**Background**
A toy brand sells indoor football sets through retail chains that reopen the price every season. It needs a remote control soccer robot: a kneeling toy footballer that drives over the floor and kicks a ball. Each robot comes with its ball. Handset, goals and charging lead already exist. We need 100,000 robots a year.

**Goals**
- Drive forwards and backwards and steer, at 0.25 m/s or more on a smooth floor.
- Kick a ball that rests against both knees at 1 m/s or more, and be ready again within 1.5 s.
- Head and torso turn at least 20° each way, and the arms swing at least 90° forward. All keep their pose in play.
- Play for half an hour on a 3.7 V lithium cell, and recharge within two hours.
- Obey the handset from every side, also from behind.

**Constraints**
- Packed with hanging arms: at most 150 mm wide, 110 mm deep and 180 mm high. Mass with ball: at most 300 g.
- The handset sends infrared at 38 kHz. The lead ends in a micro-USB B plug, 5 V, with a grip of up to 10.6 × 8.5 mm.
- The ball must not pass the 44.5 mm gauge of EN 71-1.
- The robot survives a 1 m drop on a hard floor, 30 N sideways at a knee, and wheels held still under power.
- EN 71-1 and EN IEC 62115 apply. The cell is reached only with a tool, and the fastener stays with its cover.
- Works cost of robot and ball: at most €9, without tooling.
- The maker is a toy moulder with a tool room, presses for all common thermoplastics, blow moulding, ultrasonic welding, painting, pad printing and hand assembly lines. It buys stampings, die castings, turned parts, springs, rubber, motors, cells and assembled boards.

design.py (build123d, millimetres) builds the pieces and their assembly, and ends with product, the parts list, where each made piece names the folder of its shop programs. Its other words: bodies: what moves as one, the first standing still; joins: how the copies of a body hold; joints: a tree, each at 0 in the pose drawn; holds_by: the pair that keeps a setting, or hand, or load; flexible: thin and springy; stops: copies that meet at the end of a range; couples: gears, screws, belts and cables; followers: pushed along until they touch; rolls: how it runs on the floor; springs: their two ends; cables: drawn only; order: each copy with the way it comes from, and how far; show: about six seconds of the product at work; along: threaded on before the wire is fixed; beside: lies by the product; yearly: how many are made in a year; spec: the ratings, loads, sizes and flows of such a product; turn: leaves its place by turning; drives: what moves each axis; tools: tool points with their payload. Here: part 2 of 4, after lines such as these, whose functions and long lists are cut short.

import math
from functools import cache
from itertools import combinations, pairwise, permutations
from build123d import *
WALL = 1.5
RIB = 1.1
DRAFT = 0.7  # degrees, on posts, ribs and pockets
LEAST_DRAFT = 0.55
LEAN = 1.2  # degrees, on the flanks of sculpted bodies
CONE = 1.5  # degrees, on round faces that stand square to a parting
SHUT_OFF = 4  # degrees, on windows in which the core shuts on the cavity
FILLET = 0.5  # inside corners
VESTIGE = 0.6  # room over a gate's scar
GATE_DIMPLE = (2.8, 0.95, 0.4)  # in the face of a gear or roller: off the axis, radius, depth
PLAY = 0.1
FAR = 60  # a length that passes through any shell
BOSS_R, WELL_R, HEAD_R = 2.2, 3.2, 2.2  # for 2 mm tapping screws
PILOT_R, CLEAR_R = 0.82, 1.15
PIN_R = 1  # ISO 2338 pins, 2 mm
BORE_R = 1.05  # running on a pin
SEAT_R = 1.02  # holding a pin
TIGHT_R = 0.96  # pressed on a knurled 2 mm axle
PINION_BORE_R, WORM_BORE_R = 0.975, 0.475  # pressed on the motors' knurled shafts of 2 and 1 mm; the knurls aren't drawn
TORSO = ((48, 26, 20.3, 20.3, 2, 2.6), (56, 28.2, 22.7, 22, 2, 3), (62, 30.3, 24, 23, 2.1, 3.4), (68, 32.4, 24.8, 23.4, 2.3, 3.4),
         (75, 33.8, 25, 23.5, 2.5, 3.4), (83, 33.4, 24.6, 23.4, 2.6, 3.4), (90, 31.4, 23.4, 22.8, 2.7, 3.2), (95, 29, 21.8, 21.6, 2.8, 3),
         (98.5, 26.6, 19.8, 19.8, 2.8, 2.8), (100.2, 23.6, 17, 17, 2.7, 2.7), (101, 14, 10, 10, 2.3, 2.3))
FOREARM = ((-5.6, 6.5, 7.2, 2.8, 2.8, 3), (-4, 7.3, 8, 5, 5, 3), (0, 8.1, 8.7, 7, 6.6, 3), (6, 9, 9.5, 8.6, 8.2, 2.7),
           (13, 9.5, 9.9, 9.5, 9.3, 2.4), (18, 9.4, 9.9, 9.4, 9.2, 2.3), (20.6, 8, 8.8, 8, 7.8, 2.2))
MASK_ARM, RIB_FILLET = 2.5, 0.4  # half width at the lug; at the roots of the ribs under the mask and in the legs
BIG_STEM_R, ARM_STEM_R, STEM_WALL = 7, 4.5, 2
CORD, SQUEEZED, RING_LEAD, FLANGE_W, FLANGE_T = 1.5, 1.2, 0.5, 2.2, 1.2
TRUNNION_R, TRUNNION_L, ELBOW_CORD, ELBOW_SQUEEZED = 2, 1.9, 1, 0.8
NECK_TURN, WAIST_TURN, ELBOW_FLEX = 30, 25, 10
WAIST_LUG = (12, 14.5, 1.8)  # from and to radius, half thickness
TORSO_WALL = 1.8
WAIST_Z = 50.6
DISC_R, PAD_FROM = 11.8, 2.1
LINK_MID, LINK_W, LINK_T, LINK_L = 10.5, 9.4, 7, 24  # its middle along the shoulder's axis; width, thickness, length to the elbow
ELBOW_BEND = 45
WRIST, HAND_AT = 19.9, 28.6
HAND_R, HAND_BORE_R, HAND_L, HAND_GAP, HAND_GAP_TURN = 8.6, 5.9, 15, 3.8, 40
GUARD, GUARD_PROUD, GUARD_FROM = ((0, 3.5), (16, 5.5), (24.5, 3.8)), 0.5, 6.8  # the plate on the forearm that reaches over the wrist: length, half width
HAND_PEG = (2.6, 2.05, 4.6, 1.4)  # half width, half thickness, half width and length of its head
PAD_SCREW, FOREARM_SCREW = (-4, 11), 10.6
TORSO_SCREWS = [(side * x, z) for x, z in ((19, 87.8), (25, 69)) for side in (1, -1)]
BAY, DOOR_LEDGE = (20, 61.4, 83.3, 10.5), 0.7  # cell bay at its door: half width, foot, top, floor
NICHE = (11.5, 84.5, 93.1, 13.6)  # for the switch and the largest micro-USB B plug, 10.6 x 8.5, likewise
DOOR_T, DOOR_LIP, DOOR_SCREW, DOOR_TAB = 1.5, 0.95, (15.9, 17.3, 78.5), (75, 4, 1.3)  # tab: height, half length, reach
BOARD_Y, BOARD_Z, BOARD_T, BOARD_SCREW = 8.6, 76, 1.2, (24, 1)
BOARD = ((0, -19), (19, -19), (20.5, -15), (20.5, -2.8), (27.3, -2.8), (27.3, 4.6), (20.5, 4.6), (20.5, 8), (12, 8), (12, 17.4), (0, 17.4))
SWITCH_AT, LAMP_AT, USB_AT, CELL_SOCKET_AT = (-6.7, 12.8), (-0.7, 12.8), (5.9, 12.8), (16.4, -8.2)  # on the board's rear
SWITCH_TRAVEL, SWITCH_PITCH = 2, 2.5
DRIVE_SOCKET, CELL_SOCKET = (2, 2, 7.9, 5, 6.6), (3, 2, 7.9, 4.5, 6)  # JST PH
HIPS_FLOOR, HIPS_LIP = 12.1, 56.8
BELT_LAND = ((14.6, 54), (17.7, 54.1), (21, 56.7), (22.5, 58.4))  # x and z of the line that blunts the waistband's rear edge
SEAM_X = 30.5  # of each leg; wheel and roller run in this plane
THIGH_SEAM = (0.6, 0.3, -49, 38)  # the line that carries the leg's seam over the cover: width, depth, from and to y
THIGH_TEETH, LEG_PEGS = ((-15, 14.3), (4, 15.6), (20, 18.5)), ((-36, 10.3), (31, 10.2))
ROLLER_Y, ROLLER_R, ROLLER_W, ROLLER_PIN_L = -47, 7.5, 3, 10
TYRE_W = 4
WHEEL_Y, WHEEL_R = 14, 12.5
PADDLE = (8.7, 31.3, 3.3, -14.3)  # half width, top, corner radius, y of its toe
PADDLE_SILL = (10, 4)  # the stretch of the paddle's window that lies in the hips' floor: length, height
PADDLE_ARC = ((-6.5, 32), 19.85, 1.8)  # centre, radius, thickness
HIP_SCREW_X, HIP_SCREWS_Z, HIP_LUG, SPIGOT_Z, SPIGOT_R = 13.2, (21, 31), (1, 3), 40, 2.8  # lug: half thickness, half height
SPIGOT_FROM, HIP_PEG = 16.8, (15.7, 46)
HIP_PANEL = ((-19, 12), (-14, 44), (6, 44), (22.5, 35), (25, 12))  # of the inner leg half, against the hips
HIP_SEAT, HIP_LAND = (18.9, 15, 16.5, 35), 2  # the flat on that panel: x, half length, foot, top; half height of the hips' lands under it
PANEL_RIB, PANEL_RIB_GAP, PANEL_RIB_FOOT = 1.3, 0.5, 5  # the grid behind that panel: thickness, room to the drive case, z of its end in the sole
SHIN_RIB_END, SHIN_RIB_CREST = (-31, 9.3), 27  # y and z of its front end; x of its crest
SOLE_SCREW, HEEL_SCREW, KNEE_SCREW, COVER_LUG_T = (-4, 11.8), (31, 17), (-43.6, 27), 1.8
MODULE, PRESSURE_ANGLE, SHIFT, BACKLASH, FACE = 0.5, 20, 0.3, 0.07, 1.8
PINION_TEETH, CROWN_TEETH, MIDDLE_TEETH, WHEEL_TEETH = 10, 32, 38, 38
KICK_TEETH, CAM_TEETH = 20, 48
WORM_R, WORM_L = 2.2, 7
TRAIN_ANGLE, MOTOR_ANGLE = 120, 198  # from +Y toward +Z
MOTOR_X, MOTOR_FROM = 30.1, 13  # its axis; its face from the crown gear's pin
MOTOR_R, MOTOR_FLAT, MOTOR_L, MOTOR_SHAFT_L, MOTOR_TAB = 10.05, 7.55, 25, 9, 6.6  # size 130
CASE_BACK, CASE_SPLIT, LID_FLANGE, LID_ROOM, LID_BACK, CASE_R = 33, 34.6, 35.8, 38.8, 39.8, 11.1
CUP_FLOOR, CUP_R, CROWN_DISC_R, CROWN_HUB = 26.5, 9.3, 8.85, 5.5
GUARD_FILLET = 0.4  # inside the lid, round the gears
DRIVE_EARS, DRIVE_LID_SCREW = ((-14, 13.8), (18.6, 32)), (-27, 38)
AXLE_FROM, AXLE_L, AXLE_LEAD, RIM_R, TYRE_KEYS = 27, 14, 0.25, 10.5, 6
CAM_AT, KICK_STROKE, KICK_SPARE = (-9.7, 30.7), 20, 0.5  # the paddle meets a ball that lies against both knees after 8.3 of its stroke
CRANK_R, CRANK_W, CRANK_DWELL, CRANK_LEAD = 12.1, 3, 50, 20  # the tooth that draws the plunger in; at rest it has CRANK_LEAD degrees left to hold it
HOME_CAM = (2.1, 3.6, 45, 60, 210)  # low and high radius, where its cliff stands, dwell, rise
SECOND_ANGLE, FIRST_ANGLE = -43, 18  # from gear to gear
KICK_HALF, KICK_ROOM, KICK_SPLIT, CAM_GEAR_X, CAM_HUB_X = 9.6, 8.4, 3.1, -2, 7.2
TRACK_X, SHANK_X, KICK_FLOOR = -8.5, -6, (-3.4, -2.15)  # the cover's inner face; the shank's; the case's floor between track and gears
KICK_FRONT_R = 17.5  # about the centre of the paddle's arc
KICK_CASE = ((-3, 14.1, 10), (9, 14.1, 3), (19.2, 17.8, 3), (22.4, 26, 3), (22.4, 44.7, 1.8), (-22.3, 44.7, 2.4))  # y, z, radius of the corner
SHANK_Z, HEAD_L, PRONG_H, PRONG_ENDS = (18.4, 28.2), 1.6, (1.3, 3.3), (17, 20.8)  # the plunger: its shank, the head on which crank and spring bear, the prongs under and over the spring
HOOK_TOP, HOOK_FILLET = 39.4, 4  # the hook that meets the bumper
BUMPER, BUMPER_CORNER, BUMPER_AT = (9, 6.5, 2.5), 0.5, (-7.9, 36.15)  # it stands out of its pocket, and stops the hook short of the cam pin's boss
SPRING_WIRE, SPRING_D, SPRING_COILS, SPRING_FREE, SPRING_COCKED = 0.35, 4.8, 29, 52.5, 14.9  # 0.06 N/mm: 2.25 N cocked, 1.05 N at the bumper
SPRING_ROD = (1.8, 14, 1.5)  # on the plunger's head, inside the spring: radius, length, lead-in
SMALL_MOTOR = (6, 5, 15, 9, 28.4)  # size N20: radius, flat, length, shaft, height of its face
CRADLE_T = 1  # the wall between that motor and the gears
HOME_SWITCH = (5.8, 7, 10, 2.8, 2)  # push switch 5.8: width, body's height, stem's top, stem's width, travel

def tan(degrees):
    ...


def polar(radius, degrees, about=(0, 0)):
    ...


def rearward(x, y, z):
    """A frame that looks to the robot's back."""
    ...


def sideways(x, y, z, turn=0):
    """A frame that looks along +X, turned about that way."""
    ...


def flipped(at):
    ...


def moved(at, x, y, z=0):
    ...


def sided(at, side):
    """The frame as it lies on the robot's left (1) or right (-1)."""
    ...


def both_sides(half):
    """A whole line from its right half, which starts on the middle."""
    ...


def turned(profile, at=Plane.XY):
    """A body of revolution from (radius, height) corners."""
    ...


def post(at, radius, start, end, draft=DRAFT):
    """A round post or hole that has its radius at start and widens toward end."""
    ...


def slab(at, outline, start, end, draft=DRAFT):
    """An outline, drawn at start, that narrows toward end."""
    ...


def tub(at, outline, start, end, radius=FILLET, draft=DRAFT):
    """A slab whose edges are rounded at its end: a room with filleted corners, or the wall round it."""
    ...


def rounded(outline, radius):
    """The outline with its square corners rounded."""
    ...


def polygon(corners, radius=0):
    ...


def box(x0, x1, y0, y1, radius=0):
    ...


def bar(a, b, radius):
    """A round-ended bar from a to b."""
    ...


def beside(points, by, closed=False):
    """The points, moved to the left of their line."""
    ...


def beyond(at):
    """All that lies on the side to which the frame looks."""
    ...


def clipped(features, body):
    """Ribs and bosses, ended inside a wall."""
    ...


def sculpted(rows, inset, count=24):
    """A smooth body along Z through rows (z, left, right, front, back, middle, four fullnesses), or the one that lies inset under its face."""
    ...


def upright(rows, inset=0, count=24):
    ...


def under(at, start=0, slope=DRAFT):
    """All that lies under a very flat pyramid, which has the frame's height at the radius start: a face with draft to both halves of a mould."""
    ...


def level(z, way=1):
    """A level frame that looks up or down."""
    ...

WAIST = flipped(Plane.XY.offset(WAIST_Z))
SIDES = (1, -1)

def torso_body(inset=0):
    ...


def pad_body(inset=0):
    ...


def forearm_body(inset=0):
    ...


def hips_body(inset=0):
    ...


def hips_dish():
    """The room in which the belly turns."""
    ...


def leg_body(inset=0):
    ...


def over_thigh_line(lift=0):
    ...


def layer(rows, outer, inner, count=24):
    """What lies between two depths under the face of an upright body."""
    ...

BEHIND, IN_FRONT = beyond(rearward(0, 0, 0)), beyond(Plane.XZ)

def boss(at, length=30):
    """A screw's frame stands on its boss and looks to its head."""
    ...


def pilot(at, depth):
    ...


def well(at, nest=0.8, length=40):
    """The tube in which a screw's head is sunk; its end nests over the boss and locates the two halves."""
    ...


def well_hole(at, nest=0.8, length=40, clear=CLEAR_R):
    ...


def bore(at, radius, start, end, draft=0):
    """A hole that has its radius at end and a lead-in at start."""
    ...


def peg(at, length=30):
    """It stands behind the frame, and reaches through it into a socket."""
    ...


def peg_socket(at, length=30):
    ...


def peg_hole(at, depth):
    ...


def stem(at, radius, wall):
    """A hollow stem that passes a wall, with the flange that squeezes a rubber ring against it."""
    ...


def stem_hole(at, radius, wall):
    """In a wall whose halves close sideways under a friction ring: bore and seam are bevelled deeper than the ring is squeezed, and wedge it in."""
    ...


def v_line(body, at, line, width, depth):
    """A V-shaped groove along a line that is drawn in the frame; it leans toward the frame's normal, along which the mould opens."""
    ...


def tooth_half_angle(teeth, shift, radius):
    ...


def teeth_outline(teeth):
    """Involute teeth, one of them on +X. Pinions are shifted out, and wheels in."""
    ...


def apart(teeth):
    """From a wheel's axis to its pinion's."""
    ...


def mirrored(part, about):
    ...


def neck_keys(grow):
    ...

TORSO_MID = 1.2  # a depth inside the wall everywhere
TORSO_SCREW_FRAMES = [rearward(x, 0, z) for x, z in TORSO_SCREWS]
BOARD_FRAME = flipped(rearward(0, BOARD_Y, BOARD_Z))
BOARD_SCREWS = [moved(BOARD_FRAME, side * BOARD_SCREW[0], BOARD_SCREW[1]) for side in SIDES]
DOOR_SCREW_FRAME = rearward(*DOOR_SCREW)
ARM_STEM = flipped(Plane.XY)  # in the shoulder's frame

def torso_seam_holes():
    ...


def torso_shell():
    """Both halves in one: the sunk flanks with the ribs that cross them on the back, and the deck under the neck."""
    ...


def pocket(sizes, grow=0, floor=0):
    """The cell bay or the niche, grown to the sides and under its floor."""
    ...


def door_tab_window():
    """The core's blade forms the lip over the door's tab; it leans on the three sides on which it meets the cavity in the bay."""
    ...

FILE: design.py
def board_windows():
    """For the switch's lever, the charging socket, the cell's socket and the charging lamp."""
    sizes = ((SWITCH_AT, 2.5, 1.25), (USB_AT, 4.1, 1.7), (CELL_SOCKET_AT, CELL_SOCKET[3] / 2 + 0.4, CELL_SOCKET[2] / 2 + 0.4))
    return [*(slab(BOARD_FRAME, box(x - a, x + a, y - b, y + b, 0.4), 0, -6, 0) for (x, y), a, b in sizes), post(moved(BOARD_FRAME, *LAMP_AT), 1, 0, -6, 0)]


def bay_webs():
    """They close the slits between the cell bay and the wells and bosses beside it."""
    (upper_x, upper_z), _, (lower_x, lower_z), _ = TORSO_SCREWS
    half, _, top, floor = BAY
    board_z = BOARD_Z + BOARD_SCREW[1]
    webs = ((upper_x - 2.8, upper_x + 1.4, top + 0.5, upper_z), (half + 0.5, lower_x, lower_z - 2.5, lower_z + 2.5), (half + 0.5, BOARD_SCREW[0], board_z - 1.6, board_z + 1.6))
    return [slab(Plane.XZ, box(*sorted((side * x0, side * x1)), z0, z1), -26, 0.8 - floor) for x0, x1, z0, z1 in webs for side in SIDES]


def make_back():
    with BuildPart() as shell:
        add(torso_shell())
        add(IN_FRONT, mode=Mode.SUBTRACT)
        add(clipped([pocket(BAY, RIB, 1.2), pocket(NICHE, RIB, 1.2), *bay_webs(), *(boss(at) for at in BOARD_SCREWS), *(well(at) for at in TORSO_SCREW_FRAMES)], torso_body(TORSO_MID)))
        add([pocket(BAY, -DOOR_LEDGE), pocket(NICHE)], mode=Mode.SUBTRACT)
        add(pocket(BAY) - upright(TORSO, DOOR_T + 0.03), mode=Mode.SUBTRACT)  # the door lies on the ledge that is left
        add(boss(DOOR_SCREW_FRAME, DOOR_SCREW[1] - BAY[3] + 0.5))
        add(slab(DOOR_SCREW_FRAME, box(0, BAY[0] - DOOR_SCREW[0] + 0.5, -0.9, 0.9), BAY[3] - DOOR_SCREW[1] - 0.5, 0))
        add(torso_seam_holes() + neck_keys(PLAY), mode=Mode.SUBTRACT)
        add([door_tab_window(), *board_windows(), *(well_hole(at) for at in TORSO_SCREW_FRAMES)], mode=Mode.SUBTRACT)
        add([pilot(DOOR_SCREW_FRAME, 7.05), *(pilot(at, 7.4) for at in BOARD_SCREWS)], mode=Mode.SUBTRACT)
    return shell.part


def make_cell_door():
    z, half, reach = DOOR_TAB
    with BuildPart() as door:
        add(upright(TORSO))
        add(pocket(BAY, -0.15), mode=Mode.INTERSECT)
        add(upright(TORSO, DOOR_T), mode=Mode.SUBTRACT)
        add(slab(Plane.XZ, box(-BAY[0] - reach, -BAY[0] + 1.6, z - half, z + half), -8, -26, 0) & layer(TORSO, DOOR_LIP + 0.05, DOOR_LIP + 1.05))
        add(clipped([well(DOOR_SCREW_FRAME, 0)], upright(TORSO, 1)))
        add(well_hole(DOOR_SCREW_FRAME, 0, clear=PILOT_R), mode=Mode.SUBTRACT)  # the screw's thread is driven through once, and its waist then stays in this hole
    return door.part


def make_main_board():
    with BuildPart() as board:
        extrude(polygon(both_sides(BOARD[:-1]), 1), BOARD_T, dir=(0, 0, 1))
        with Locations(*[(side * BOARD_SCREW[0], BOARD_SCREW[1]) for side in SIDES]):
            Hole(1.1)
        with Locations(SWITCH_AT), GridLocations(SWITCH_PITCH, 1, 3, 1):
            Hole(0.45)
    return board.part


# ================================================================ arms, in the frames of the left shoulder and elbow
PAD_SCREW_FRAME = Plane((PAD_SCREW[0], LINK_T / 2, PAD_SCREW[1]), x_dir=(1, 0, 0), z_dir=(0, 1, 0))
FOREARM_SCREW_FRAME = Plane((0, 0, FOREARM_SCREW), x_dir=(0, 1, 0), z_dir=(-1, 0, 0))


def link_bar(grow=0, top=PAD_SCREW[0] - 3.6, draft=DRAFT):
    """The link, seen from the front, with draft to both sides."""
    depth = LINK_T / 2 + grow
    half = LINK_W / 2 + grow + depth * (tan(draft) - tan(DRAFT))
    outline = box(top, LINK_L + LINK_T, LINK_MID - half, LINK_MID + half, 1.5)
    return slab(Plane.XZ, outline, 0, depth, draft) + slab(Plane.XZ, outline, 0, -depth, draft)


def link_pocket(grow=0):
    return slab(Plane.XZ, box(0.8 - grow, LINK_L + 1.4 + grow, LINK_MID - 3.1 - grow, LINK_MID + 3.1 + grow, 1), -LINK_T / 2 - 1, LINK_T / 2 - 1.6 + grow)


def arm_core():
    return bore(Plane.XY, ARM_STEM_R - STEM_WALL, -TORSO_WALL - SQUEEZED - FLANGE_T - 0.15, LINK_MID - LINK_W / 2 - 0.6)


@cache
def make_left_upper_arm():
    elbow = Plane.XY.offset(LINK_MID).shift_origin((LINK_L, 0, LINK_MID))
    fall = (DISC_R - ARM_STEM_R) * tan(CONE)
    with BuildPart() as arm:
        add(link_bar())
        add(slab(Plane.XY, box(LINK_L, LINK_L + 10, -5, 5), 0, 20, 0) - post(elbow, LINK_T / 2 - 0.02, -10, 10, 0), mode=Mode.SUBTRACT)  # the knuckle
        with BuildSketch(Plane.XZ):  # disc and hub
            Polygon((0, 0.03), (ARM_STEM_R, 0.03), (DISC_R, fall), (DISC_R, PAD_FROM - fall), (ARM_STEM_R, PAD_FROM - 0.05), (ARM_STEM_R, PAD_FROM + WALL + 0.4), (LINK_T / 2 - 0.2, LINK_MID - LINK_W / 2 + 0.4), (0, LINK_MID - LINK_W / 2 + 0.4), align=None)
        revolve(axis=Axis.Z)
        add(stem(ARM_STEM, ARM_STEM_R, TORSO_WALL))
        reach = LINK_W / 2 + TRUNNION_L
        add(turned([(0, -reach), (TRUNNION_R - 0.3, -reach), (TRUNNION_R, 0.3 - reach), (TRUNNION_R, reach - 0.3), (TRUNNION_R - 0.3, reach), (0, reach)], elbow))
        add([link_pocket(), arm_core(), post(PAD_SCREW_FRAME, BOSS_R + 0.2, -LINK_T, 0)], mode=Mode.SUBTRACT)
    return arm.part


def pad_seam_holes():
    return [post(Plane.XY, ARM_STEM_R + PLAY, -FAR, PAD_FROM + WALL + 0.5, 0), link_bar(PLAY, 5, SHUT_OFF)]


def pad_notch(grow=0):
    """The recess in the pad's rear, in which its screw lies."""
    return slab(Plane.XZ, box(PAD_SCREW[0] - 2.9 - grow, PAD_SCREW[0] + 2.9 + grow, PAD_SCREW[1] - 2.6 - grow, 30, 0.6 + grow), -18, -LINK_T / 2 - WALL + grow * WALL / RIB)


def pad_half(cut):
    with BuildPart() as shell:
        add(pad_body())
        add([cut, pad_body(WALL)], mode=Mode.SUBTRACT)
        add(pad_seam_holes(), mode=Mode.SUBTRACT)
    return shell.part


@cache
def make_left_pad_front():
    seat = post(PAD_SCREW_FRAME, BOSS_R + 0.9, -LINK_T - 0.02, -20)
    with BuildPart() as shell:
        add(pad_half(BEHIND))
        add(clipped([boss(PAD_SCREW_FRAME), seat], pad_body(WALL / 2)))
        add(pilot(PAD_SCREW_FRAME, 9), mode=Mode.SUBTRACT)
    return shell.part


@cache
def make_left_pad_back():
    with BuildPart() as shell:
        add(pad_half(IN_FRONT))
        add(clipped([pad_notch(RIB)], pad_body(WALL / 2)))
        add([pad_notch(), post(PAD_SCREW_FRAME, CLEAR_R, 0, WALL, 0)], mode=Mode.SUBTRACT)
    return shell.part


def elbow_slot(way):
    """The room that the link sweeps in one forearm half; its two walls end the elbow's range, and lean open toward the seam."""
    depth, at = LINK_W / 2 + 0.1, Plane.ZY  # x to the hand, y up
    half = LINK_T / 2 + depth * (tan(SHUT_OFF) - tan(LEAST_DRAFT))
    straight, bent = 180, 180 - ELBOW_BEND - ELBOW_FLEX
    with BuildSketch() as outline:
        with BuildLine():
            ThreePointArc(polar(half + 0.1, straight + 90), polar(half + 0.1, -30), polar(half + 0.1, bent - 90))
            Polyline(polar(half + 0.1, bent - 90), polar(16, bent, polar(half + 0.03, bent - 90)), (-16, 16), (-16, -half - 0.03), polar(half + 0.1, straight + 90))
        make_face()
    return slab(at, outline.sketch.face(), 0, -way * depth, SHUT_OFF)


def forearm_room():
    return forearm_body(WALL) & under(level(LINK_T / 2 + 1.6, -1))


def wrist_hole():
    return slab(Plane.XY, box(-HAND_PEG[0] - 0.08, HAND_PEG[0] + 0.08, -HAND_PEG[1] - 0.08, HAND_PEG[1] + 0.08), WRIST - 3, FAR, 0)


def forearm_half(way):
    at, cheek = Plane((0, 0, 0), x_dir=(0, 1, 0), z_dir=(way, 0, 0)), LINK_W / 2
    with BuildPart() as shell:
        add(forearm_body())
        add([beyond(flipped(at)), forearm_room()], mode=Mode.SUBTRACT)
        add([elbow_slot(way), wrist_hole()], mode=Mode.SUBTRACT)
        add([post(at, TRUNNION_R + ELBOW_CORD + 0.25, cheek, cheek + ELBOW_SQUEEZED - 0.02, 0), post(at, TRUNNION_R + 0.08, cheek, cheek + TRUNNION_L + PLAY, 0)], mode=Mode.SUBTRACT)
    return shell.part


def hand_room():
    return post(Plane.ZX.shift_origin((0, 0, HAND_AT)), HAND_R + 0.25, -HAND_L, HAND_L, 0)


def wrist_guard():
    rows = [*FOREARM[1:-1], (GUARD[-1][0] + 1, *FOREARM[-2][1:])]
    body = sculpted(tuple((*row[:5], 0, *[row[5]] * 4) for row in rows), -GUARD_PROUD, 14)
    outline = polygon([*[(z, -half) for z, half in GUARD], *GUARD[::-1]], 2)
    return (slab(Plane.ZY, outline, -GUARD_FROM, -12, 5) & body) - forearm_body(WALL / 2) - hand_room()


@cache
def make_left_forearm_outer():
    """Its bore is the deeper one: the upper arm is gated on the end of this trunnion."""
    with BuildPart() as shell:
        add(forearm_half(1))
        add(wrist_guard())
        add(post(sideways(LINK_W / 2, 0, 0), TRUNNION_R + 0.08, 0, TRUNNION_L + VESTIGE, 0), mode=Mode.SUBTRACT)
        add(clipped([boss(FOREARM_SCREW_FRAME)], forearm_body(WALL / 2)))
        add(pilot(FOREARM_SCREW_FRAME, 7.5), mode=Mode.SUBTRACT)
    return shell.part


@cache
def make_left_forearm_inner():
    with BuildPart() as shell:
        add(forearm_half(-1))
        add(clipped([well(FOREARM_SCREW_FRAME)], forearm_body(WALL / 2)))
        add(well_hole(FOREARM_SCREW_FRAME), mode=Mode.SUBTRACT)
    return shell.part


def make_hand():
    at, lean, (half, thick, head, length) = Plane.ZX.shift_origin((0, 0, HAND_AT)), HAND_L / 2 * tan(DRAFT), HAND_PEG
    inside = WRIST - WALL - 0.2
    peg = polygon([(HAND_R * -0.85, -half), (HAND_R * -0.85, half), *[(z - HAND_AT, x) for z, x in ((inside, half), (inside, head), (inside - length, head), (inside - length, -head), (inside, -head), (inside, -half))]])
    gap = polygon([polar(r, -HAND_GAP_TURN, polar(way * (HAND_GAP / 2 + lean), 90 - HAND_GAP_TURN)) for r, way in ((2, -1), (12, -1), (12, 1), (2, 1))])
    with BuildPart() as hand:
        add(turned([(HAND_BORE_R, 0), (HAND_BORE_R + lean, -HAND_L / 2 + 0.5), (HAND_BORE_R + 0.6, -HAND_L / 2), (HAND_R - 0.6, -HAND_L / 2), (HAND_R - lean, -HAND_L / 2 + 0.5), (HAND_R, 0),
                    (HAND_R - lean, HAND_L / 2 - 0.5), (HAND_R - 0.6, HAND_L / 2), (HAND_BORE_R + 0.6, HAND_L / 2), (HAND_BORE_R + lean, HAND_L / 2 - 0.5)], at))
        add([slab(at, gap, way * (HAND_L / 2 + 0.5), 0) for way in SIDES], mode=Mode.SUBTRACT)
        add(slab(at, peg, -thick, thick, 0))
    return hand.part


def make_right_upper_arm():
    return mirrored(make_left_upper_arm(), Plane.XZ)


def make_right_pad_front():
    return mirrored(make_left_pad_front(), Plane.XZ)


def make_right_pad_back():
    return mirrored(make_left_pad_back(), Plane.XZ)


def make_right_forearm_outer():
    return mirrored(make_left_forearm_outer(), Plane.XZ)


def make_right_forearm_inner():
    return mirrored(make_left_forearm_inner(), Plane.XZ)


# ================================================================ gears
def pin_hole(radius=BORE_R):
    return post(Plane.XY, radius, -20, 20, 0)


def gate_dimple(face):
    """A pin gate's scar lies sunk in it, clear of what runs past the face."""
    off, radius, depth = GATE_DIMPLE
    return post(moved(face, off, 0), radius, -depth, 0, 10)


def make_pinion():
    with BuildPart() as gear:
        extrude(teeth_outline(PINION_TEETH), 4, dir=(0, 0, 1))
        add(bore(Plane.XY, PINION_BORE_R, 0, 4), mode=Mode.SUBTRACT)
    return gear.part


def crown_tooth(radius):
    """The section of a face tooth at that radius: the rack that fits the pinion there."""
    ratio, axis = CROWN_TEETH / PINION_TEETH, MOTOR_X - CASE_SPLIT + PLAY
    rolls = radius / ratio
    slope = math.tan(math.acos(MODULE * PINION_TEETH / 2 * math.cos(math.radians(PRESSURE_ANGLE)) / rolls))
    half = rolls * math.radians(180 / PINION_TEETH - tooth_half_angle(PINION_TEETH, SHIFT, rolls)) - BACKLASH
    root, tip = 3.35, 2.25  # from the pinion's axis
    wide = min(half + (root - rolls) * slope, math.pi * radius / CROWN_TEETH - 0.17)
    narrow = half + (tip - rolls) * slope
    return Wire.make_polygon([(radius, y, axis + z) for y, z in ((-wide, root), (wide, root), (narrow, tip), (-narrow, tip))])


def make_crown_gear():
    pitch = MODULE * CROWN_TEETH / 2
    with BuildPart() as gear:
        add(turned([(0, 0), (CROWN_DISC_R, 0), (CROWN_DISC_R, -RIB), (2.1, -RIB), (2, -CROWN_HUB), (0, -CROWN_HUB)]))
        with PolarLocations(0, CROWN_TEETH):
            add(Solid.make_loft([crown_tooth(pitch - 0.2), crown_tooth(pitch + 0.75)], ruled=True))
        extrude(teeth_outline(PINION_TEETH), FACE + 0.5, dir=(0, 0, 1))
        add(pin_hole(), mode=Mode.SUBTRACT)
    return gear.part


def compound_gear(teeth):
    with BuildPart() as gear:
        extrude(teeth_outline(teeth), FACE, dir=(0, 0, 1))
        extrude(teeth_outline(PINION_TEETH), 2 * FACE + 0.2, dir=(0, 0, 1))
        add([pin_hole(), gate_dimple(level(0, -1))], mode=Mode.SUBTRACT)
    return gear.part


def make_middle_gear():
    return compound_gear(MIDDLE_TEETH)


def make_kick_gear():
    return compound_gear(KICK_TEETH)


def make_wheel_gear():
    with BuildPart() as gear:
        extrude(teeth_outline(WHEEL_TEETH), FACE, dir=(0, 0, 1))
        add(post(Plane.XY, 1.9, -FACE - 0.3, 0, 0))
        add([bore(Plane.XY, TIGHT_R, -FACE - 0.3, FACE), gate_dimple(level(FACE))], mode=Mode.SUBTRACT)
    return gear.part


def make_worm():
    """One start, right-handed; its thread stands on +X at z = 0."""
    lead, root, tip = math.pi * MODULE, WORM_R - 1.25 * MODULE, WORM_R + 0.9 * MODULE
    crest, flank = 0.4 / lead * 180, (tip - root) * tan(PRESSURE_ANGLE) / lead * 360
    with BuildSketch() as section:
        with BuildLine():
            ThreePointArc(polar(tip, -crest), polar(tip, 0), polar(tip, crest))
            ThreePointArc(polar(root, crest + flank), polar(root, 180), polar(root, -crest - flank))
            for way in SIDES:
                Spline(*[polar(tip + (root - tip) * k / 6, way * (crest + flank * k / 6)) for k in range(7)])
        make_face()
    with BuildPart() as worm:
        add(Solid.extrude_linear_with_rotation(Pos(0, 0, -lead) * section.sketch.face(), (0, 0, 0), (0, 0, 6 * lead), 6 * 360))
        add(turned([(0, 0), (root - 0.2, 0), (tip + 0.2, 1.5), (tip + 0.2, WORM_L - 1.5), (root - 0.2, WORM_L), (0, WORM_L)]), mode=Mode.INTERSECT)
        add(bore(Plane.XY, WORM_BORE_R, WORM_L, 0), mode=Mode.SUBTRACT)
    return worm.part


# ================================================================ leg drive, in the frame of the left side: x back, y up, z outward
SIDE_VIEW = Plane.YZ
WHEEL_AT = (WHEEL_Y, WHEEL_R)
MIDDLE_AT = polar(apart(WHEEL_TEETH), TRAIN_ANGLE, WHEEL_AT)
CROWN_AT = polar(apart(MIDDLE_TEETH), TRAIN_ANGLE, MIDDLE_AT)
TO_MOTOR = sideways(0, *CROWN_AT, MOTOR_ANGLE)  # x from the crown gear's pin along the motor
MOTOR_END = MOTOR_FROM + MOTOR_L


def trough(grow, levels):
    """A length of the motor's housing, rounded into its end walls; levels are its (half width, x)."""
    along = Plane(TO_MOTOR.origin, x_dir=TO_MOTOR.y_dir, z_dir=TO_MOTOR.x_dir)
    section = polygon([*levels, *[(-half, x) for half, x in levels[::-1]]])
    ends = slab(TO_MOTOR, box(MOTOR_FROM - 0.2 - grow, MOTOR_END + 0.2 + grow, -20, 20), levels[0][1], levels[-1][1])
    body = (slab(along, section, 0, FAR, 0) & ends).solid()
    faces = body.faces().sort_by(Axis(along.origin, along.z_dir))
    return body.fillet(FILLET + grow, [edge for face in (faces[0], faces[-1]) for edge in face.edges() if abs(edge.center().X - CASE_SPLIT) > PLAY])


def motor_pocket(grow):
    floor = MOTOR_X - MOTOR_FLAT - PLAY
    return trough(grow, [(MOTOR_R + 0.2 + grow, CASE_SPLIT), (MOTOR_R + PLAY + grow, floor + 4.1 - grow / 3), (7.3 + grow / 2, floor - grow)])


def motor_hump(grow):
    return trough(grow, [(MOTOR_R - 0.2 + grow, CASE_SPLIT), (7.1 + grow / 2, MOTOR_X + MOTOR_FLAT + PLAY + grow)])


def crown_cup(grow):
    with BuildSketch() as outline:
        with BuildLine():
            r, end = CUP_R + grow + PLAY, MOTOR_FROM - RIB - 0.2 + 1.5 * grow
            ThreePointArc((0, r), (-r, 0), (0, -r))
            Polyline((0, -r), (end, -r), (end, r), (0, r))
        make_face()
    return tub(TO_MOTOR, outline.sketch.face() if grow else rounded(outline.sketch.face(), FILLET + 2 * PLAY), CASE_SPLIT, CUP_FLOOR - grow, FILLET + grow)


def cup_fillet():
    """In the corner between the floor of the crown gear's cup and the front of the motor's housing."""
    floor = CUP_FLOOR - RIB
    wall = MOTOR_FROM - 0.2 - RIB + (CASE_SPLIT - floor) * tan(DRAFT)
    across = Plane(TO_MOTOR.origin, x_dir=TO_MOTOR.x_dir, z_dir=-TO_MOTOR.y_dir)  # x along the motor, y outward
    strip = slab(across, box(wall - FILLET, wall + 0.3, floor - FILLET, floor + 0.3), 0.6 - CUP_R, CUP_R - 0.6, 0)
    return strip - post(moved(across, wall - FILLET - 0.02, floor - FILLET - 0.02), FILLET + 0.04, -CUP_R, CUP_R, 0)


def motor_notches():
    """For the motor's front boss, and for its rear bearing and terminals."""
    return [slab(TO_MOTOR, box(MOTOR_FROM - 2.5, MOTOR_FROM + 1, -3.25, 3.25), CASE_SPLIT, MOTOR_X - 3.15),
            slab(TO_MOTOR, box(MOTOR_END - 1, MOTOR_END + 3, -7.75, 7.75), CASE_SPLIT, MOTOR_X - 3.3, SHUT_OFF)]


def drive_outline():
    with BuildSketch() as outline:
        add(bar(WHEEL_AT, CROWN_AT, CASE_R))
        with Locations(Location((*CROWN_AT, 0), MOTOR_ANGLE)):
            add(box(0, MOTOR_END + PLAY + RIB, -MOTOR_R - PLAY - RIB, MOTOR_R + PLAY + RIB))
        for ear, root in zip((*DRIVE_EARS, DRIVE_LID_SCREW), (polar(20, MOTOR_ANGLE, CROWN_AT), MIDDLE_AT, polar(26, MOTOR_ANGLE, CROWN_AT))):
            add(bar(ear, root, BOSS_R + 0.3))
    return outline.sketch.face()


@cache
def make_left_drive_case():
    lid_screw = sideways(CASE_SPLIT, *DRIVE_LID_SCREW)
    with BuildPart() as case:
        add(slab(SIDE_VIEW, drive_outline(), CASE_BACK, CASE_SPLIT, 0))
        add(crown_cup(RIB))
        fillet(case.edges(Select.NEW).group_by(Axis.X)[0], FILLET)
        add([motor_pocket(RIB), cup_fillet(), post(lid_screw, BOSS_R, -8.5, 0)])
        add([crown_cup(0), motor_pocket(0), *motor_notches()], mode=Mode.SUBTRACT)
        hub = CASE_SPLIT - CROWN_HUB - 2 * PLAY
        add(post(TO_MOTOR, 2, hub, CUP_FLOOR - 0.5))
        add(bore(TO_MOTOR, SEAT_R, hub, CUP_FLOOR - 0.4), mode=Mode.SUBTRACT)
        add(bore(sideways(0, *MIDDLE_AT), SEAT_R, CASE_SPLIT, CASE_BACK + 0.55), mode=Mode.SUBTRACT)
        add(bore(sideways(0, *WHEEL_AT), BORE_R, CASE_SPLIT, CASE_BACK), mode=Mode.SUBTRACT)
        add([pilot(lid_screw, 7.4), *(post(sideways(0, *ear), CLEAR_R, CASE_BACK, CASE_SPLIT, 0) for ear in DRIVE_EARS)], mode=Mode.SUBTRACT)
    return case.part


def gear_hump(grow):
    humps = ((bar(WHEEL_AT, MIDDLE_AT, CASE_R - 0.9 + 0.85 * grow), LID_ROOM + grow), (bar(MIDDLE_AT, CROWN_AT, 3.6 + 1.1 * grow), CASE_SPLIT + FACE + 0.5 + 2.9 * grow))
    return [slab(SIDE_VIEW, outline, CASE_SPLIT, top) if grow else tub(SIDE_VIEW, outline, CASE_SPLIT, top, GUARD_FILLET) for outline, top in humps]


@cache
def make_left_drive_lid():
    with BuildPart() as lid:
        add(slab(SIDE_VIEW, drive_outline(), CASE_SPLIT, LID_FLANGE, 0))
        add([*gear_hump(1), motor_hump(RIB)])
        add([post(sideways(0, *at), 2, LID_BACK + 2.5, LID_BACK - 0.5) for at in (WHEEL_AT, MIDDLE_AT)])
        add([*gear_hump(0), motor_hump(0)], mode=Mode.SUBTRACT)
        add([bore(sideways(0, *at), radius, start, start + depth) for at, radius, start, depth in
             ((WHEEL_AT, BORE_R, LID_ROOM, 2.4), (MIDDLE_AT, SEAT_R, LID_ROOM, 2.85), (CROWN_AT, SEAT_R, CASE_SPLIT + FACE + 0.5, 1.35))], mode=Mode.SUBTRACT)
        add([post(sideways(0, *ear), CLEAR_R, CASE_SPLIT, LID_FLANGE, 0) for ear in (*DRIVE_EARS, DRIVE_LID_SCREW)], mode=Mode.SUBTRACT)
    return lid.part


def tyre_keys(grow):
    """Ribs across the rim, which drive the tyre."""
    half = TYRE_W / 2 + 0.2
    rib = slab(Plane.XY, box(RIM_R - 0.5, RIM_R + 0.5 + grow, -0.8 - grow, 0.8 + grow), -half, half, 0)
    return [rib.rotate(Axis.Z, 360 * k / TYRE_KEYS) for k in range(TYRE_KEYS)]


def make_wheel():
    half, hub_in, hub_out = TYRE_W / 2 + 0.2, AXLE_FROM - SEAM_X, CASE_BACK - SEAM_X - PLAY
    with BuildPart() as wheel:
        with BuildSketch(Plane.XZ):  # hub, web, and a rim whose ridge keeps the tyre on
            Polygon((0, hub_in), (2.3, hub_in), (2.35, -0.7), (RIM_R - 1.3, -0.7), (RIM_R - 1.2, -half), (RIM_R, -half), (RIM_R, -0.6), (RIM_R + 0.6, -0.5), (RIM_R + 0.6, 0.5),
                    (RIM_R, 0.6), (RIM_R, half), (RIM_R - 1.2, half), (RIM_R - 1.3, 0.7), (2.35, 0.7), (2.3, hub_out), (0, hub_out), align=None)
        revolve(axis=Axis.Z)
        add(tyre_keys(0))
        add(bore(Plane.XY, TIGHT_R, hub_out, hub_in), mode=Mode.SUBTRACT)
    return wheel.part


def make_tyre():
    half, seat = TYRE_W / 2, RIM_R - 0.24  # stretched 2 % onto the rim
    with BuildPart() as tyre:
        with BuildSketch(Plane.XZ) as section:
            Polygon((seat, -half), (WHEEL_R, -half), (WHEEL_R, half), (seat, half), (seat, 0.65), (RIM_R + 0.65, 0.5), (RIM_R + 0.65, -0.5), (seat, -0.65), align=None)
            fillet(section.vertices().group_by(Axis.X)[-1], 0.7)
        revolve(axis=Axis.Z)
        add(tyre_keys(0.02), mode=Mode.SUBTRACT)
    return tyre.part


def make_axle():
    with BuildPart() as axle:
        Cylinder(PIN_R, AXLE_L, align=(Align.CENTER, Align.CENTER, Align.MIN))
        chamfer(axle.edges().filter_by(GeomType.CIRCLE), AXLE_LEAD)
    return axle.part


def make_roller():
    with BuildPart() as roller:
        Cylinder(ROLLER_R, ROLLER_W)
        fillet(roller.edges().filter_by(GeomType.CIRCLE), 1.1)
        add([pin_hole(), gate_dimple(level(ROLLER_W / 2))], mode=Mode.SUBTRACT)
    return roller.part


# ================================================================ left leg
SEAM = sideways(SEAM_X, 0, 0)
SOLE_FRAME = flipped(sideways(SEAM_X, *SOLE_SCREW))
COVER_FRAMES = [flipped(sideways(SEAM_X + COVER_LUG_T / 2, *at)) for at in (KNEE_SCREW, HEEL_SCREW)]  # a lug of the thigh cover lies between boss and well
COVER_WELLS = [at.offset(COVER_LUG_T) for at in COVER_FRAMES]
ROLLER_FRAME = sideways(SEAM_X, ROLLER_Y, ROLLER_R)


def hip_panel(grow=0):
    return slab(SIDE_VIEW, polygon(beside(HIP_PANEL, grow, closed=True)), 0, SEAM_X - 5, 0)


def leg_windows(way):
    """For wheel, gear guard and roller."""
    wheel = sideways(SEAM_X, *WHEEL_AT)
    guard = [post(wheel, CASE_R + 0.2, LID_BACK + 2.9 - SEAM_X, 0, SHUT_OFF)] if way > 0 else []
    return [post(wheel, WHEEL_R + 0.7, way * (TYRE_W / 2 + 0.8), -way, SHUT_OFF), post(ROLLER_FRAME, ROLLER_R + 0.6, way * (ROLLER_W / 2 + 0.2), -way, SHUT_OFF), *guard]

def leg_pegs(way):
    """Pegs in the inner half and sockets in the outer one, each on a web."""
    frames = [sideways(SEAM_X, *at) for at in LEG_PEGS]
    return [*((peg_socket if way > 0 else peg)(at, 15) for at in frames), *(slab(at, box(-0.65, 0.65, -6, 0), way * 15, way * 0.3, LEAST_DRAFT) for at in frames)]


def white_half(way, pads=()):
    """The roller's pin lies in a lug under the shell and in a pedestal inside it, which a rib ties to the side wall."""
    cheek, pin_end = way * ROLLER_W / 2, way * (ROLLER_PIN_L / 2 + PLAY)
    lug = slab(ROLLER_FRAME, bar((0, 0), (1, 3), 2.2), cheek, pin_end + way)
    pedestal, rib = post(ROLLER_FRAME, 2.4, cheek, way * 15), slab(ROLLER_FRAME, box(-0.75, 0.75, 0, ROLLER_R + 0.5), way * 15, cheek, LEAST_DRAFT)
    with BuildPart() as shell:
        add(leg_body())
        add(beyond(SEAM if way < 0 else flipped(SEAM)), mode=Mode.SUBTRACT)
        add(lug)
        add(leg_body(WALL), mode=Mode.SUBTRACT)
        add(clipped([pedestal, rib, *leg_pegs(way), *pads], leg_body(WALL / 2)))
        add(over_thigh_line() - hip_panel(), mode=Mode.SUBTRACT)
        add(leg_windows(way), mode=Mode.SUBTRACT)
        add(bore(ROLLER_FRAME, SEAT_R, cheek + way * 0.2, pin_end), mode=Mode.SUBTRACT)
    return shell.part


def hip_lugs(grow=0):
    thick, high = HIP_LUG
    return [slab(SIDE_VIEW, box(-thick - 0.08 - grow, thick + 0.08 + grow, z - high - grow, z + high + grow), SEAM_X - 10, HIP_SCREW_X - 3, LEAST_DRAFT) for z in HIP_SCREWS_Z]


def hip_seat():
    """It props the leg against the hips, so that a side load on the knee pulls on the lugs and hardly bends them."""
    x, half, foot, top = HIP_SEAT
    return slab(SIDE_VIEW, box(-half, half, foot, top, 1), x + WALL + PLAY, x)


def leg_ribs(lines, crest):
    """Ribs on the leg's inner wall, rounded where they meet."""
    with BuildSketch() as net:
        add([bar(a, b, PANEL_RIB / 2) for a, b in lines])
        rims = [wire.order_edges() for wire in net.wires()]
        corners = [a @ 1 for rim in rims for a, b in pairwise([*rim, rim[0]]) if (a % 1).get_angle(b % 0) > 1]
        fillet([net.vertices().sort_by_distance(corner)[0] for corner in corners], PANEL_RIB / 2)
    outline, root = net.sketch.face(), HIP_SEAT[0]
    cells = [slab(SIDE_VIEW, Face(wire), root, crest, -LEAST_DRAFT) for wire in outline.inner_wires()]
    ribs = slab(SIDE_VIEW, Face(outline.outer_wire()), root, crest, LEAST_DRAFT)
    return ribs - cells if cells else ribs


def panel_grid():
    """It backs the wall behind the lugs, and ties it to the sole, to the sole screw's well and to the drive's rear boss."""
    (front, well_z), (low, high), rear = SOLE_SCREW, HIP_SCREWS_Z, DRIVE_EARS[1][0]
    uprights = [((front, well_z + (WELL_R + HEAD_R) / 2), (front, high)), ((-front, PANEL_RIB_FOOT), (-front, high))]
    rails = [((front, z), (rear, z)) for z in (low, (low + high) / 2, high)]
    return leg_ribs(uprights + rails, CUP_FLOOR - RIB - PANEL_RIB_GAP)


def shin_rib():
    """It runs through the drive's front boss and bridges the notch under the thigh cover's tip."""
    return leg_ribs([(DRIVE_EARS[0], end) for end in (SOLE_SCREW, SHIN_RIB_END)], SHIN_RIB_CREST)


def spigot_bore():
    return post(sideways(0, 0, SPIGOT_Z), SPIGOT_R - 1, SPIGOT_FROM, SEAM_X - 6)


@cache
def make_left_leg_inner():
    spigot, ears = sideways(0, 0, SPIGOT_Z), [sideways(CASE_BACK, *ear) for ear in DRIVE_EARS]
    with BuildPart() as shell:
        add(white_half(-1))
        for ribs in (panel_grid(), shin_rib()):
            add(clipped([ribs], leg_body(WALL / 2)))
            fillet(shell.edges(Select.NEW), RIB_FILLET)
        add(clipped([well(SOLE_FRAME), *(well(at, 0) for at in COVER_WELLS), *(boss(at) for at in ears)], leg_body(WALL / 2)))
        add([hip_seat(), *hip_lugs(), post(spigot, SPIGOT_R, SPIGOT_FROM, SEAM_X - 9.6)])
        add([well_hole(SOLE_FRAME), *(well_hole(at, 0) for at in COVER_WELLS), spigot_bore()], mode=Mode.SUBTRACT)
        add([pilot(at, 9) for at in ears], mode=Mode.SUBTRACT)
        add([post(rearward(HIP_SCREW_X, 0, z), CLEAR_R, -2, 2, 0) for z in HIP_SCREWS_Z], mode=Mode.SUBTRACT)
    return shell.part


def thigh_teeth():
    """A frame on the outer face of each tooth that stands up behind the thigh cover's edge."""
    def wall(y, z):
        return leg_body(WALL).find_intersection_points(Axis((FAR, y, z), (-1, 0, 0)))[0][0].X

    return [sideways(min(wall(y + 1.5 * way, z + 2.5) for way in SIDES) - PLAY, y, z) for y, z in THIGH_TEETH]


@cache
def make_left_leg_outer():
    tooth = box(-1.5, 1.5, -2.5, 2.5)
    with BuildPart() as shell:
        add(white_half(1, [slab(at, tooth, -0.5, 4, 0) for at in thigh_teeth()]))
        add(clipped([boss(at) for at in (SOLE_FRAME, *COVER_FRAMES)], leg_body(WALL / 2)))
        add([slab(at, tooth, -1.3, 0, 0) for at in thigh_teeth()])
        add([*(pilot(at, 8) for at in (SOLE_FRAME, *COVER_FRAMES)), *(peg_hole(sideways(SEAM_X, *at), 7) for at in LEG_PEGS)], mode=Mode.SUBTRACT)
    return shell.part


def cover_lugs():
    half = COVER_LUG_T / 2 + 0.02
    return [slab(Plane.XY, box(SEAM_X - half - 0.17, SEAM_X + half + 0.17, y - 2.7, y + 2.7), z + 20, z - 2.7, LEAST_DRAFT) for y, z in (KNEE_SCREW, HEEL_SCREW)]


@cache
def make_left_thigh():
    width, depth, start, end = THIGH_SEAM
    with BuildPart() as cover:
        add(leg_body())
        add(v_line(leg_body(), Plane.XY, [(SEAM_X, start + (end - start) * k / 58) for k in range(59)], width, depth), mode=Mode.SUBTRACT)
        add(over_thigh_line(PLAY), mode=Mode.INTERSECT)
        add([leg_body(WALL), hip_panel(PLAY)], mode=Mode.SUBTRACT)
        add(clipped(cover_lugs(), leg_body(WALL / 2)))
        add([post(sideways(SEAM_X, *at), CLEAR_R, -2, 2, 0) for at in (KNEE_SCREW, HEEL_SCREW)], mode=Mode.SUBTRACT)
    return cover.part


def make_right_drive_case():
    return mirrored(make_left_drive_case(), Plane.YZ)


def make_right_drive_lid():
    return mirrored(make_left_drive_lid(), Plane.YZ)


def make_right_leg_inner():
    return mirrored(make_left_leg_inner(), Plane.YZ)


def make_right_leg_outer():
    return mirrored(make_left_leg_outer(), Plane.YZ)


def make_right_thigh():
    return mirrored(make_left_thigh(), Plane.YZ)


# ================================================================ hips
HIP_SCREWS = [rearward(side * HIP_SCREW_X, HIP_LUG[0], z) for z in HIP_SCREWS_Z for side in SIDES]  # each clamps a leg's lug and one of the kicker's
HIP_PEGS = [rearward(side * HIP_PEG[0], 0, HIP_PEG[1]) for side in SIDES]  # they align the halves of the waist's bore


def hips_seam_holes():
    thick, high = HIP_LUG
    reach = WAIST_LUG[1] * math.sin(math.radians(WAIST_TURN)) + WAIST_LUG[2] * math.cos(math.radians(WAIST_TURN))
    holes = [hips_dish(), stem_hole(WAIST, BIG_STEM_R, WALL)]
    for side in SIDES:
        at = sided(SIDE_VIEW, side)
        slot = box(*sorted((side * (BIG_STEM_R + 2.8), side * (WAIST_LUG[1] + 0.6))), WAIST_Z - WALL - 1, WAIST_Z + 1)
        holes += [slab(Plane.XZ, slot, 0, way * reach) for way in SIDES]
        holes.append(post(moved(at, 0, side * SPIGOT_Z), SPIGOT_R + 0.15, HIP_SCREW_X + 3.7, FAR, 0))
        holes += [slab(at, box(-thick - 0.2, thick + 0.2, side * z - high - PLAY, side * z + high + PLAY), HIP_SCREW_X + 3.7, FAR, 0) for z in HIP_SCREWS_Z]
    return holes


def hip_lands():
    """The legs lie against them, before and behind each lug, where the screws' webs back the wall."""
    x, half, _, _ = HIP_SEAT
    sections = [box(*sorted((side * (x - WALL), side * (x - PLAY / 2))), z - HIP_LAND, z + HIP_LAND) for z in HIP_SCREWS_Z for side in SIDES]
    return [slab(Plane.XZ, section, 0, way * half, LEAST_DRAFT) for section in sections for way in SIDES]


@cache
def hips_shell():
    deck = post(Plane.XY, 40, WAIST_Z - 3, WAIST_Z + 1.5, 0) - under(WAIST.offset(0.03), BIG_STEM_R) - under(level(WAIST_Z - WALL), BIG_STEM_R)
    with BuildPart() as shell:
        add(hips_body())
        add(hips_body(WALL) & under(level(HIPS_LIP)), mode=Mode.SUBTRACT)
        add(clipped([deck], hips_body(WALL / 2)))
        add(hip_lands())
        add(hips_seam_holes(), mode=Mode.SUBTRACT)
    return shell.part


def paddle_window():
    half, top, corner, _ = PADDLE
    return slab(Plane.XZ, box(-half - 0.45, half + 0.45, 0, top + 0.45, corner + 0.5), 30, -1, LEAST_DRAFT)


def paddle_sill():
    """In the floor the window opens toward the seam."""
    length, high = PADDLE_SILL
    lean = (length + 1) * tan(SHUT_OFF)
    half = PADDLE[0] + 0.3 + lean
    return slab(Plane.XZ, box(-half, half, HIPS_FLOOR - 1 - lean, HIPS_FLOOR + high), -1, length, SHUT_OFF)


def hip_webs(start, end):
    return [slab(at, box(*sorted((0, math.copysign(8, at.origin.X))), -0.9, 0.9), end, start) for at in HIP_SCREWS]


def hip_pegs(way):
    """Pegs in the front and sockets in the back, each on a web."""
    webs = [slab(at, box(*sorted((0, math.copysign(8, at.origin.X))), -0.8, 0.8), way * 30, way * 0.3, LEAST_DRAFT) for at in HIP_PEGS]
    return [*((peg_socket if way > 0 else peg)(at) for at in HIP_PEGS), *webs]


def deck_ribs(way):
    """They carry the waist's deck when the torso is levered."""
    near = BIG_STEM_R + FLANGE_W + 0.3
    return [slab(Plane.XZ, box(*sorted((side * near, side * (near + RIB + 0.4))), WAIST_Z - 4.4, WAIST_Z - WALL / 2), -30 * way, -8.4 * way, LEAST_DRAFT) for side in SIDES]


def make_hips_front():
    lugs = -4 * HIP_LUG[0]
    with BuildPart() as shell:
        add(hips_shell())
        add([BEHIND, paddle_window(), paddle_sill()], mode=Mode.SUBTRACT)
        add(clipped([*(boss(at.offset(lugs)) for at in HIP_SCREWS), *hip_webs(lugs - 0.3, -30), *deck_ribs(-1), *hip_pegs(-1)], hips_body(WALL / 2)))
        add([pilot(at.offset(lugs), 9) for at in HIP_SCREWS], mode=Mode.SUBTRACT)
    return shell.part


def belt_lands():
    """Where the belly's dish runs out through the waistband at a flat angle, the edge is cut back to a land that falls to the rear."""
    outlines = [polygon([(side * x, z) for x, z in (*BELT_LAND, (BELT_LAND[-1][0], 64), (BELT_LAND[0][0], 64))]) for side in SIDES]
    return [slab(Plane.XZ, outline, -20, -8, LEAN) for outline in outlines]


def make_hips_back():
    with BuildPart() as shell:
        add(hips_shell())
        add([IN_FRONT, *belt_lands()], mode=Mode.SUBTRACT)
        add(clipped([*(well(at, 0) for at in HIP_SCREWS), *hip_webs(0.3, 30), *deck_ribs(1), *hip_pegs(1)], hips_body(WALL / 2)))
        add([*(well_hole(at, 0) for at in HIP_SCREWS), *(peg_hole(at, 12) for at in HIP_PEGS)], mode=Mode.SUBTRACT)
    return shell.part


# ================================================================ kicker, cocked, in the frame of the left side
SECOND_AT = polar(apart(CAM_TEETH), SECOND_ANGLE, CAM_AT)
FIRST_AT = polar(apart(KICK_TEETH), FIRST_ANGLE, SECOND_AT)
WORM_Y = FIRST_AT[0] + MODULE * (KICK_TEETH / 2 - SHIFT) + WORM_R + 0.05
SECOND_X = CAM_GEAR_X + 2 * FACE + 0.4  # the outer faces of the two compound gears
FIRST_X = SECOND_X + FACE + 0.2
CRANK_X = SHANK_X + 2 * PLAY  # the free end of the cam gear's crank and hub
CRANK_CONTACT = math.degrees(math.asin((SHANK_Z[1] - CAM_AT[1]) / CRANK_R))  # where the crank holds the top edge of the plunger's head
HEAD_Y = polar(CRANK_R, CRANK_CONTACT, CAM_AT)[0] + 0.02
HOOK_Y = BUMPER_AT[0] + BUMPER[0] / 2 + KICK_STROKE
SPRING = rearward((TRACK_X + KICK_FLOOR[0]) / 2, HEAD_Y + HEAD_L, (sum(SHANK_Z) + PRONG_H[0] - PRONG_H[1]) / 2)
HOME_AT = (CAM_AT[0] + HOME_CAM[0] + HOME_SWITCH[2], CAM_AT[1])  # the switch's foot
# Place, length, x of its end, and the span of the hub on it
KICK_PINS = ((CAM_AT, 18, -9, CRANK_X, CAM_HUB_X), (SECOND_AT, 10, -2.85, CAM_GEAR_X + 0.2, SECOND_X), (FIRST_AT, 10, -2.2, CAM_GEAR_X + FACE + 0.4, FIRST_X))


def home_snail():
    """A cam that rises evenly, dwells and drops at its cliff."""
    low, high, cliff, dwell, rise = HOME_CAM
    foot = cliff + dwell + rise
    with BuildSketch() as outline:
        with BuildLine():
            flank = Spline(*[polar(low + (high - low) * k / 24, foot - rise * k / 24) for k in range(25)])
            crest = ThreePointArc(flank @ 1, polar(high, cliff + dwell / 2), polar(high, cliff))
            Line(crest @ 1, polar(low, cliff))
            ThreePointArc(polar(low, cliff), polar(low, (foot - 360 + cliff) / 2), flank @ 0)
        make_face()
    return outline.sketch.face()


def crank_outline():
    """A round nose picks the plunger up, and an arc about the axis holds it. The square heel rises away from the plunger's path, which is free at once."""
    heel = CRANK_CONTACT - CRANK_LEAD
    nose, inner = heel + CRANK_DWELL, CRANK_R - CRANK_W
    with BuildSketch() as outline:
        with BuildLine():
            for radius in (inner, CRANK_R):
                ThreePointArc(polar(radius, heel), polar(radius, (heel + nose) / 2), polar(radius, nose))
            ThreePointArc(polar(inner, nose), polar(CRANK_W / 2, nose + 90, polar(CRANK_R - CRANK_W / 2, nose)), polar(CRANK_R, nose))
            Line(polar(inner, heel), polar(CRANK_R, heel))
        make_face()
    return outline.sketch.face()


def make_cam_gear():
    """The last gear of the kicker's train, with the crank on one side, and on the other a snail that lets the home switch go 8 degrees into the crank's dwell."""
    disc, face, web = KICK_FLOOR[0] + PLAY, CAM_GEAR_X + FACE, CAM_GEAR_X + 0.4
    hub, rim = HOME_CAM[1] + 0.8, CRANK_R - 2.7
    with BuildPart() as gear:
        add(slab(Plane.XY, teeth_outline(CAM_TEETH), CAM_GEAR_X, face, 0))
        add(post(Plane.XY, CRANK_R, disc, CAM_GEAR_X, 0))  # fills the opening in the case's floor, and guides the plunger
        add(turned([(hub + 0.3, web), (rim - 0.3, web), (rim, face), (hub, face)]), mode=Mode.SUBTRACT)
        add([slab(Plane.XY, crank_outline(), CRANK_X, disc, 0), post(Plane.XY, 2, CRANK_X, disc, 0)])
        add(slab(Plane.XY, home_snail(), face, CAM_HUB_X, 0))
        add(pin_hole(), mode=Mode.SUBTRACT)
    return gear.part


def paddle_outline():
    centre, radius, thick = PADDLE_ARC
    _, top, _, toe = PADDLE
    with BuildSketch() as outline:
        with Locations(centre):
            Circle(radius)
            Circle(radius - thick, mode=Mode.SUBTRACT)
        add(box(-40, toe, 0, top), mode=Mode.INTERSECT)
    return outline.sketch.face()


def plunger_tail():
    """The head, a prong under the spring, and a deeper one over it, which carries the hook."""
    (foot, top), (short, long), seat = SHANK_Z, PRONG_ENDS, HEAD_Y + HEAD_L
    floor, roof = foot + PRONG_H[0], top - PRONG_H[1]
    return polygon([(HEAD_Y, foot), (short, foot), (short, floor - 0.2), (short - 1, floor), (seat, floor), (seat, roof), (long - 1, roof), (long, roof + 1), (long, top), (HEAD_Y, top)])


def plunger_blade():
    """The shank from the paddle to the tail, and the hook with the fillet at its root."""
    (foot, top), (centre, radius, thick), end = SHANK_Z, PADDLE_ARC, PRONG_ENDS[1]
    with BuildSketch() as outline:
        with Locations(centre):
            Circle(radius - thick / 2)
        add(box(-40, HEAD_Y, foot, top), mode=Mode.INTERSECT)
        add([plunger_tail(), polygon([(HOOK_Y, top), (end, top), (end, top + 4), (HOOK_Y + 3, HOOK_TOP), (HOOK_Y, HOOK_TOP)])])
        fillet(outline.vertices().sort_by_distance((HOOK_Y, top, 0))[0], HOOK_FILLET)
    return outline.sketch.face()


def make_kick_plunger():
    (half, top, corner, _), (rod_r, rod_l, lead_in) = PADDLE, SPRING_ROD
    with BuildPart() as plunger:
        add([slab(SIDE_VIEW, paddle_outline(), SHANK_X, side * (half + 1), LEAST_DRAFT) for side in SIDES])
        add(slab(Plane.XZ, box(-half, half, 0, top - PLAY, corner), 0, FAR, 0), mode=Mode.INTERSECT)
        add(slab(SIDE_VIEW, plunger_blade(), TRACK_X + PLAY, SHANK_X, 0))
        add(tub(SIDE_VIEW, plunger_tail(), SHANK_X, KICK_FLOOR[0] - PLAY, FILLET, 0))
        add(turned([(0, 0), (rod_r, 0), (rod_r, rod_l - lead_in), (rod_r - lead_in / 2, rod_l), (0, rod_l)], SPRING))
    return plunger.part


def make_kick_spring():
    """It has given 17 mJ when the paddle meets the ball, and 33 mJ at the bumper. Its coils aren't drawn"""
    with BuildPart() as spring:
        with BuildSketch():
            Circle(SPRING_D / 2)
            Circle(SPRING_D / 2 - SPRING_WIRE, mode=Mode.SUBTRACT)
        extrude(amount=SPRING_COCKED)
    return spring.part


def make_kick_bumper():
    with BuildPart() as bumper:
        with BuildSketch():
            RectangleRounded(*BUMPER[:2], BUMPER_CORNER)
        extrude(amount=BUMPER[2])
    return bumper.part


def kick_outline(inset=0):
    """Its front follows the paddle."""
    centre = PADDLE_ARC[0]
    with BuildSketch() as outline:
        with BuildLine():
            front = CenterArc(centre, KICK_FRONT_R, 180, 80)
            Polyline(front @ 1, *[corner[:2] for corner in KICK_CASE], front @ 0)
        make_face()
        for y, z, radius in (*KICK_CASE, *((end.X, end.Y, KICK_CASE[0][2]) for end in (front @ 0, front @ 1))):
            fillet(outline.vertices().sort_by_distance((y, z, 0))[0], radius)
        if inset:
            offset(amount=-inset, kind=Kind.INTERSECTION)
    return outline.sketch.face()


def gear_room(way):
    """In the lid (1) or the case (-1), reaching to the middle of walls and floor."""
    return tub(SIDE_VIEW, kick_outline(RIB / 2), KICK_SPLIT, (KICK_ROOM if way > 0 else KICK_FLOOR[1]) + way * RIB / 2, FILLET + RIB / 2, LEAST_DRAFT)


def kick_motor_notches():
    """For the motor's front boss, and for its rear bearing and terminals."""
    _, _, length, _, face = SMALL_MOTOR
    at = Plane((KICK_SPLIT, WORM_Y, face))
    return [post(at, 2.1, -2, 1, 0), slab(at, box(-2.2, 2.2, -5, 5), length - 1, length + 3, 0)]


def kick_fork(way, z):
    """A lug that a hip screw clamps."""
    thick, high = HIP_LUG
    fork = slab(SIDE_VIEW, box(-3 * thick - 0.04, -thick + 0.04, z - high, z + high), way * (KICK_HALF - 0.5), way * (HIP_SCREW_X + 2.3), LEAST_DRAFT)
    return fork - slab(Plane.XZ, bar((way * HIP_SCREW_X, z), (way * 20, z), CLEAR_R), 0, 4, 0)


def pin_seat(way, at, length, start, *span):
    """The boss on one side of a gear, and the blind hole in it."""
    frame, end, floor = sideways(0, *at), span[way > 0] + way * PLAY, start + (way > 0) * length + way * 0.08
    wall = KICK_ROOM + 0.3 if way > 0 else TRACK_X - 0.3 if floor < TRACK_X else KICK_FLOOR[1] - 0.3
    bosses = [post(frame, 2, end, wall), *([post(frame, 2, floor + way, wall)] if abs(floor) > KICK_ROOM else [])]
    return bosses, bore(frame, SEAT_R, end, floor, LEAST_DRAFT)


def kick_half(way):
    """Case or lid, with the motor's cradle and the seats of the gears' pins."""
    radius, flat, length, _, face = SMALL_MOTOR
    floor, front, under_motor = KICK_ROOM if way > 0 else KICK_FLOOR[1], WORM_Y - radius - 2 * PLAY, face - 2 * PLAY
    cradle = polygon([(front - CRADLE_T, under_motor - CRADLE_T), (FAR, under_motor - CRADLE_T), (FAR, under_motor), (front, under_motor), (front, FAR), (front - CRADLE_T, FAR)])
    rooms = [tub(SIDE_VIEW, rounded(room, FILLET + PLAY), KICK_SPLIT, floor, FILLET, LEAST_DRAFT) for room in (kick_outline(RIB) - cradle).faces()]
    ribs = [slab(SIDE_VIEW, box(front - 0.5, FAR, z - 0.55, z + 0.55), floor + way * 0.3, KICK_SPLIT + way * (flat + 0.05)) for z in (face + 3, face + length - 3)]
    with BuildPart() as half:
        add(tub(SIDE_VIEW, kick_outline(), KICK_SPLIT, KICK_HALF, FILLET + RIB, LEAST_DRAFT) if way > 0 else slab(SIDE_VIEW, kick_outline(), KICK_SPLIT, TRACK_X, LEAST_DRAFT))
        add(rooms, mode=Mode.SUBTRACT)
        add(clipped(ribs, gear_room(way)))
        add(kick_motor_notches(), mode=Mode.SUBTRACT)
        add(slab(SIDE_VIEW, box(FIRST_AT[0] - 1, FIRST_AT[0] + 4.4, FIRST_AT[1], face + 1.2), KICK_SPLIT - way, KICK_SPLIT + way * 1.4, 0), mode=Mode.SUBTRACT)  # for the worm's wheel
        for pin in KICK_PINS[way < 0:]:
            bosses, hole = pin_seat(way, *pin)
            add(bosses)
            add(hole, mode=Mode.SUBTRACT)
    return half.part
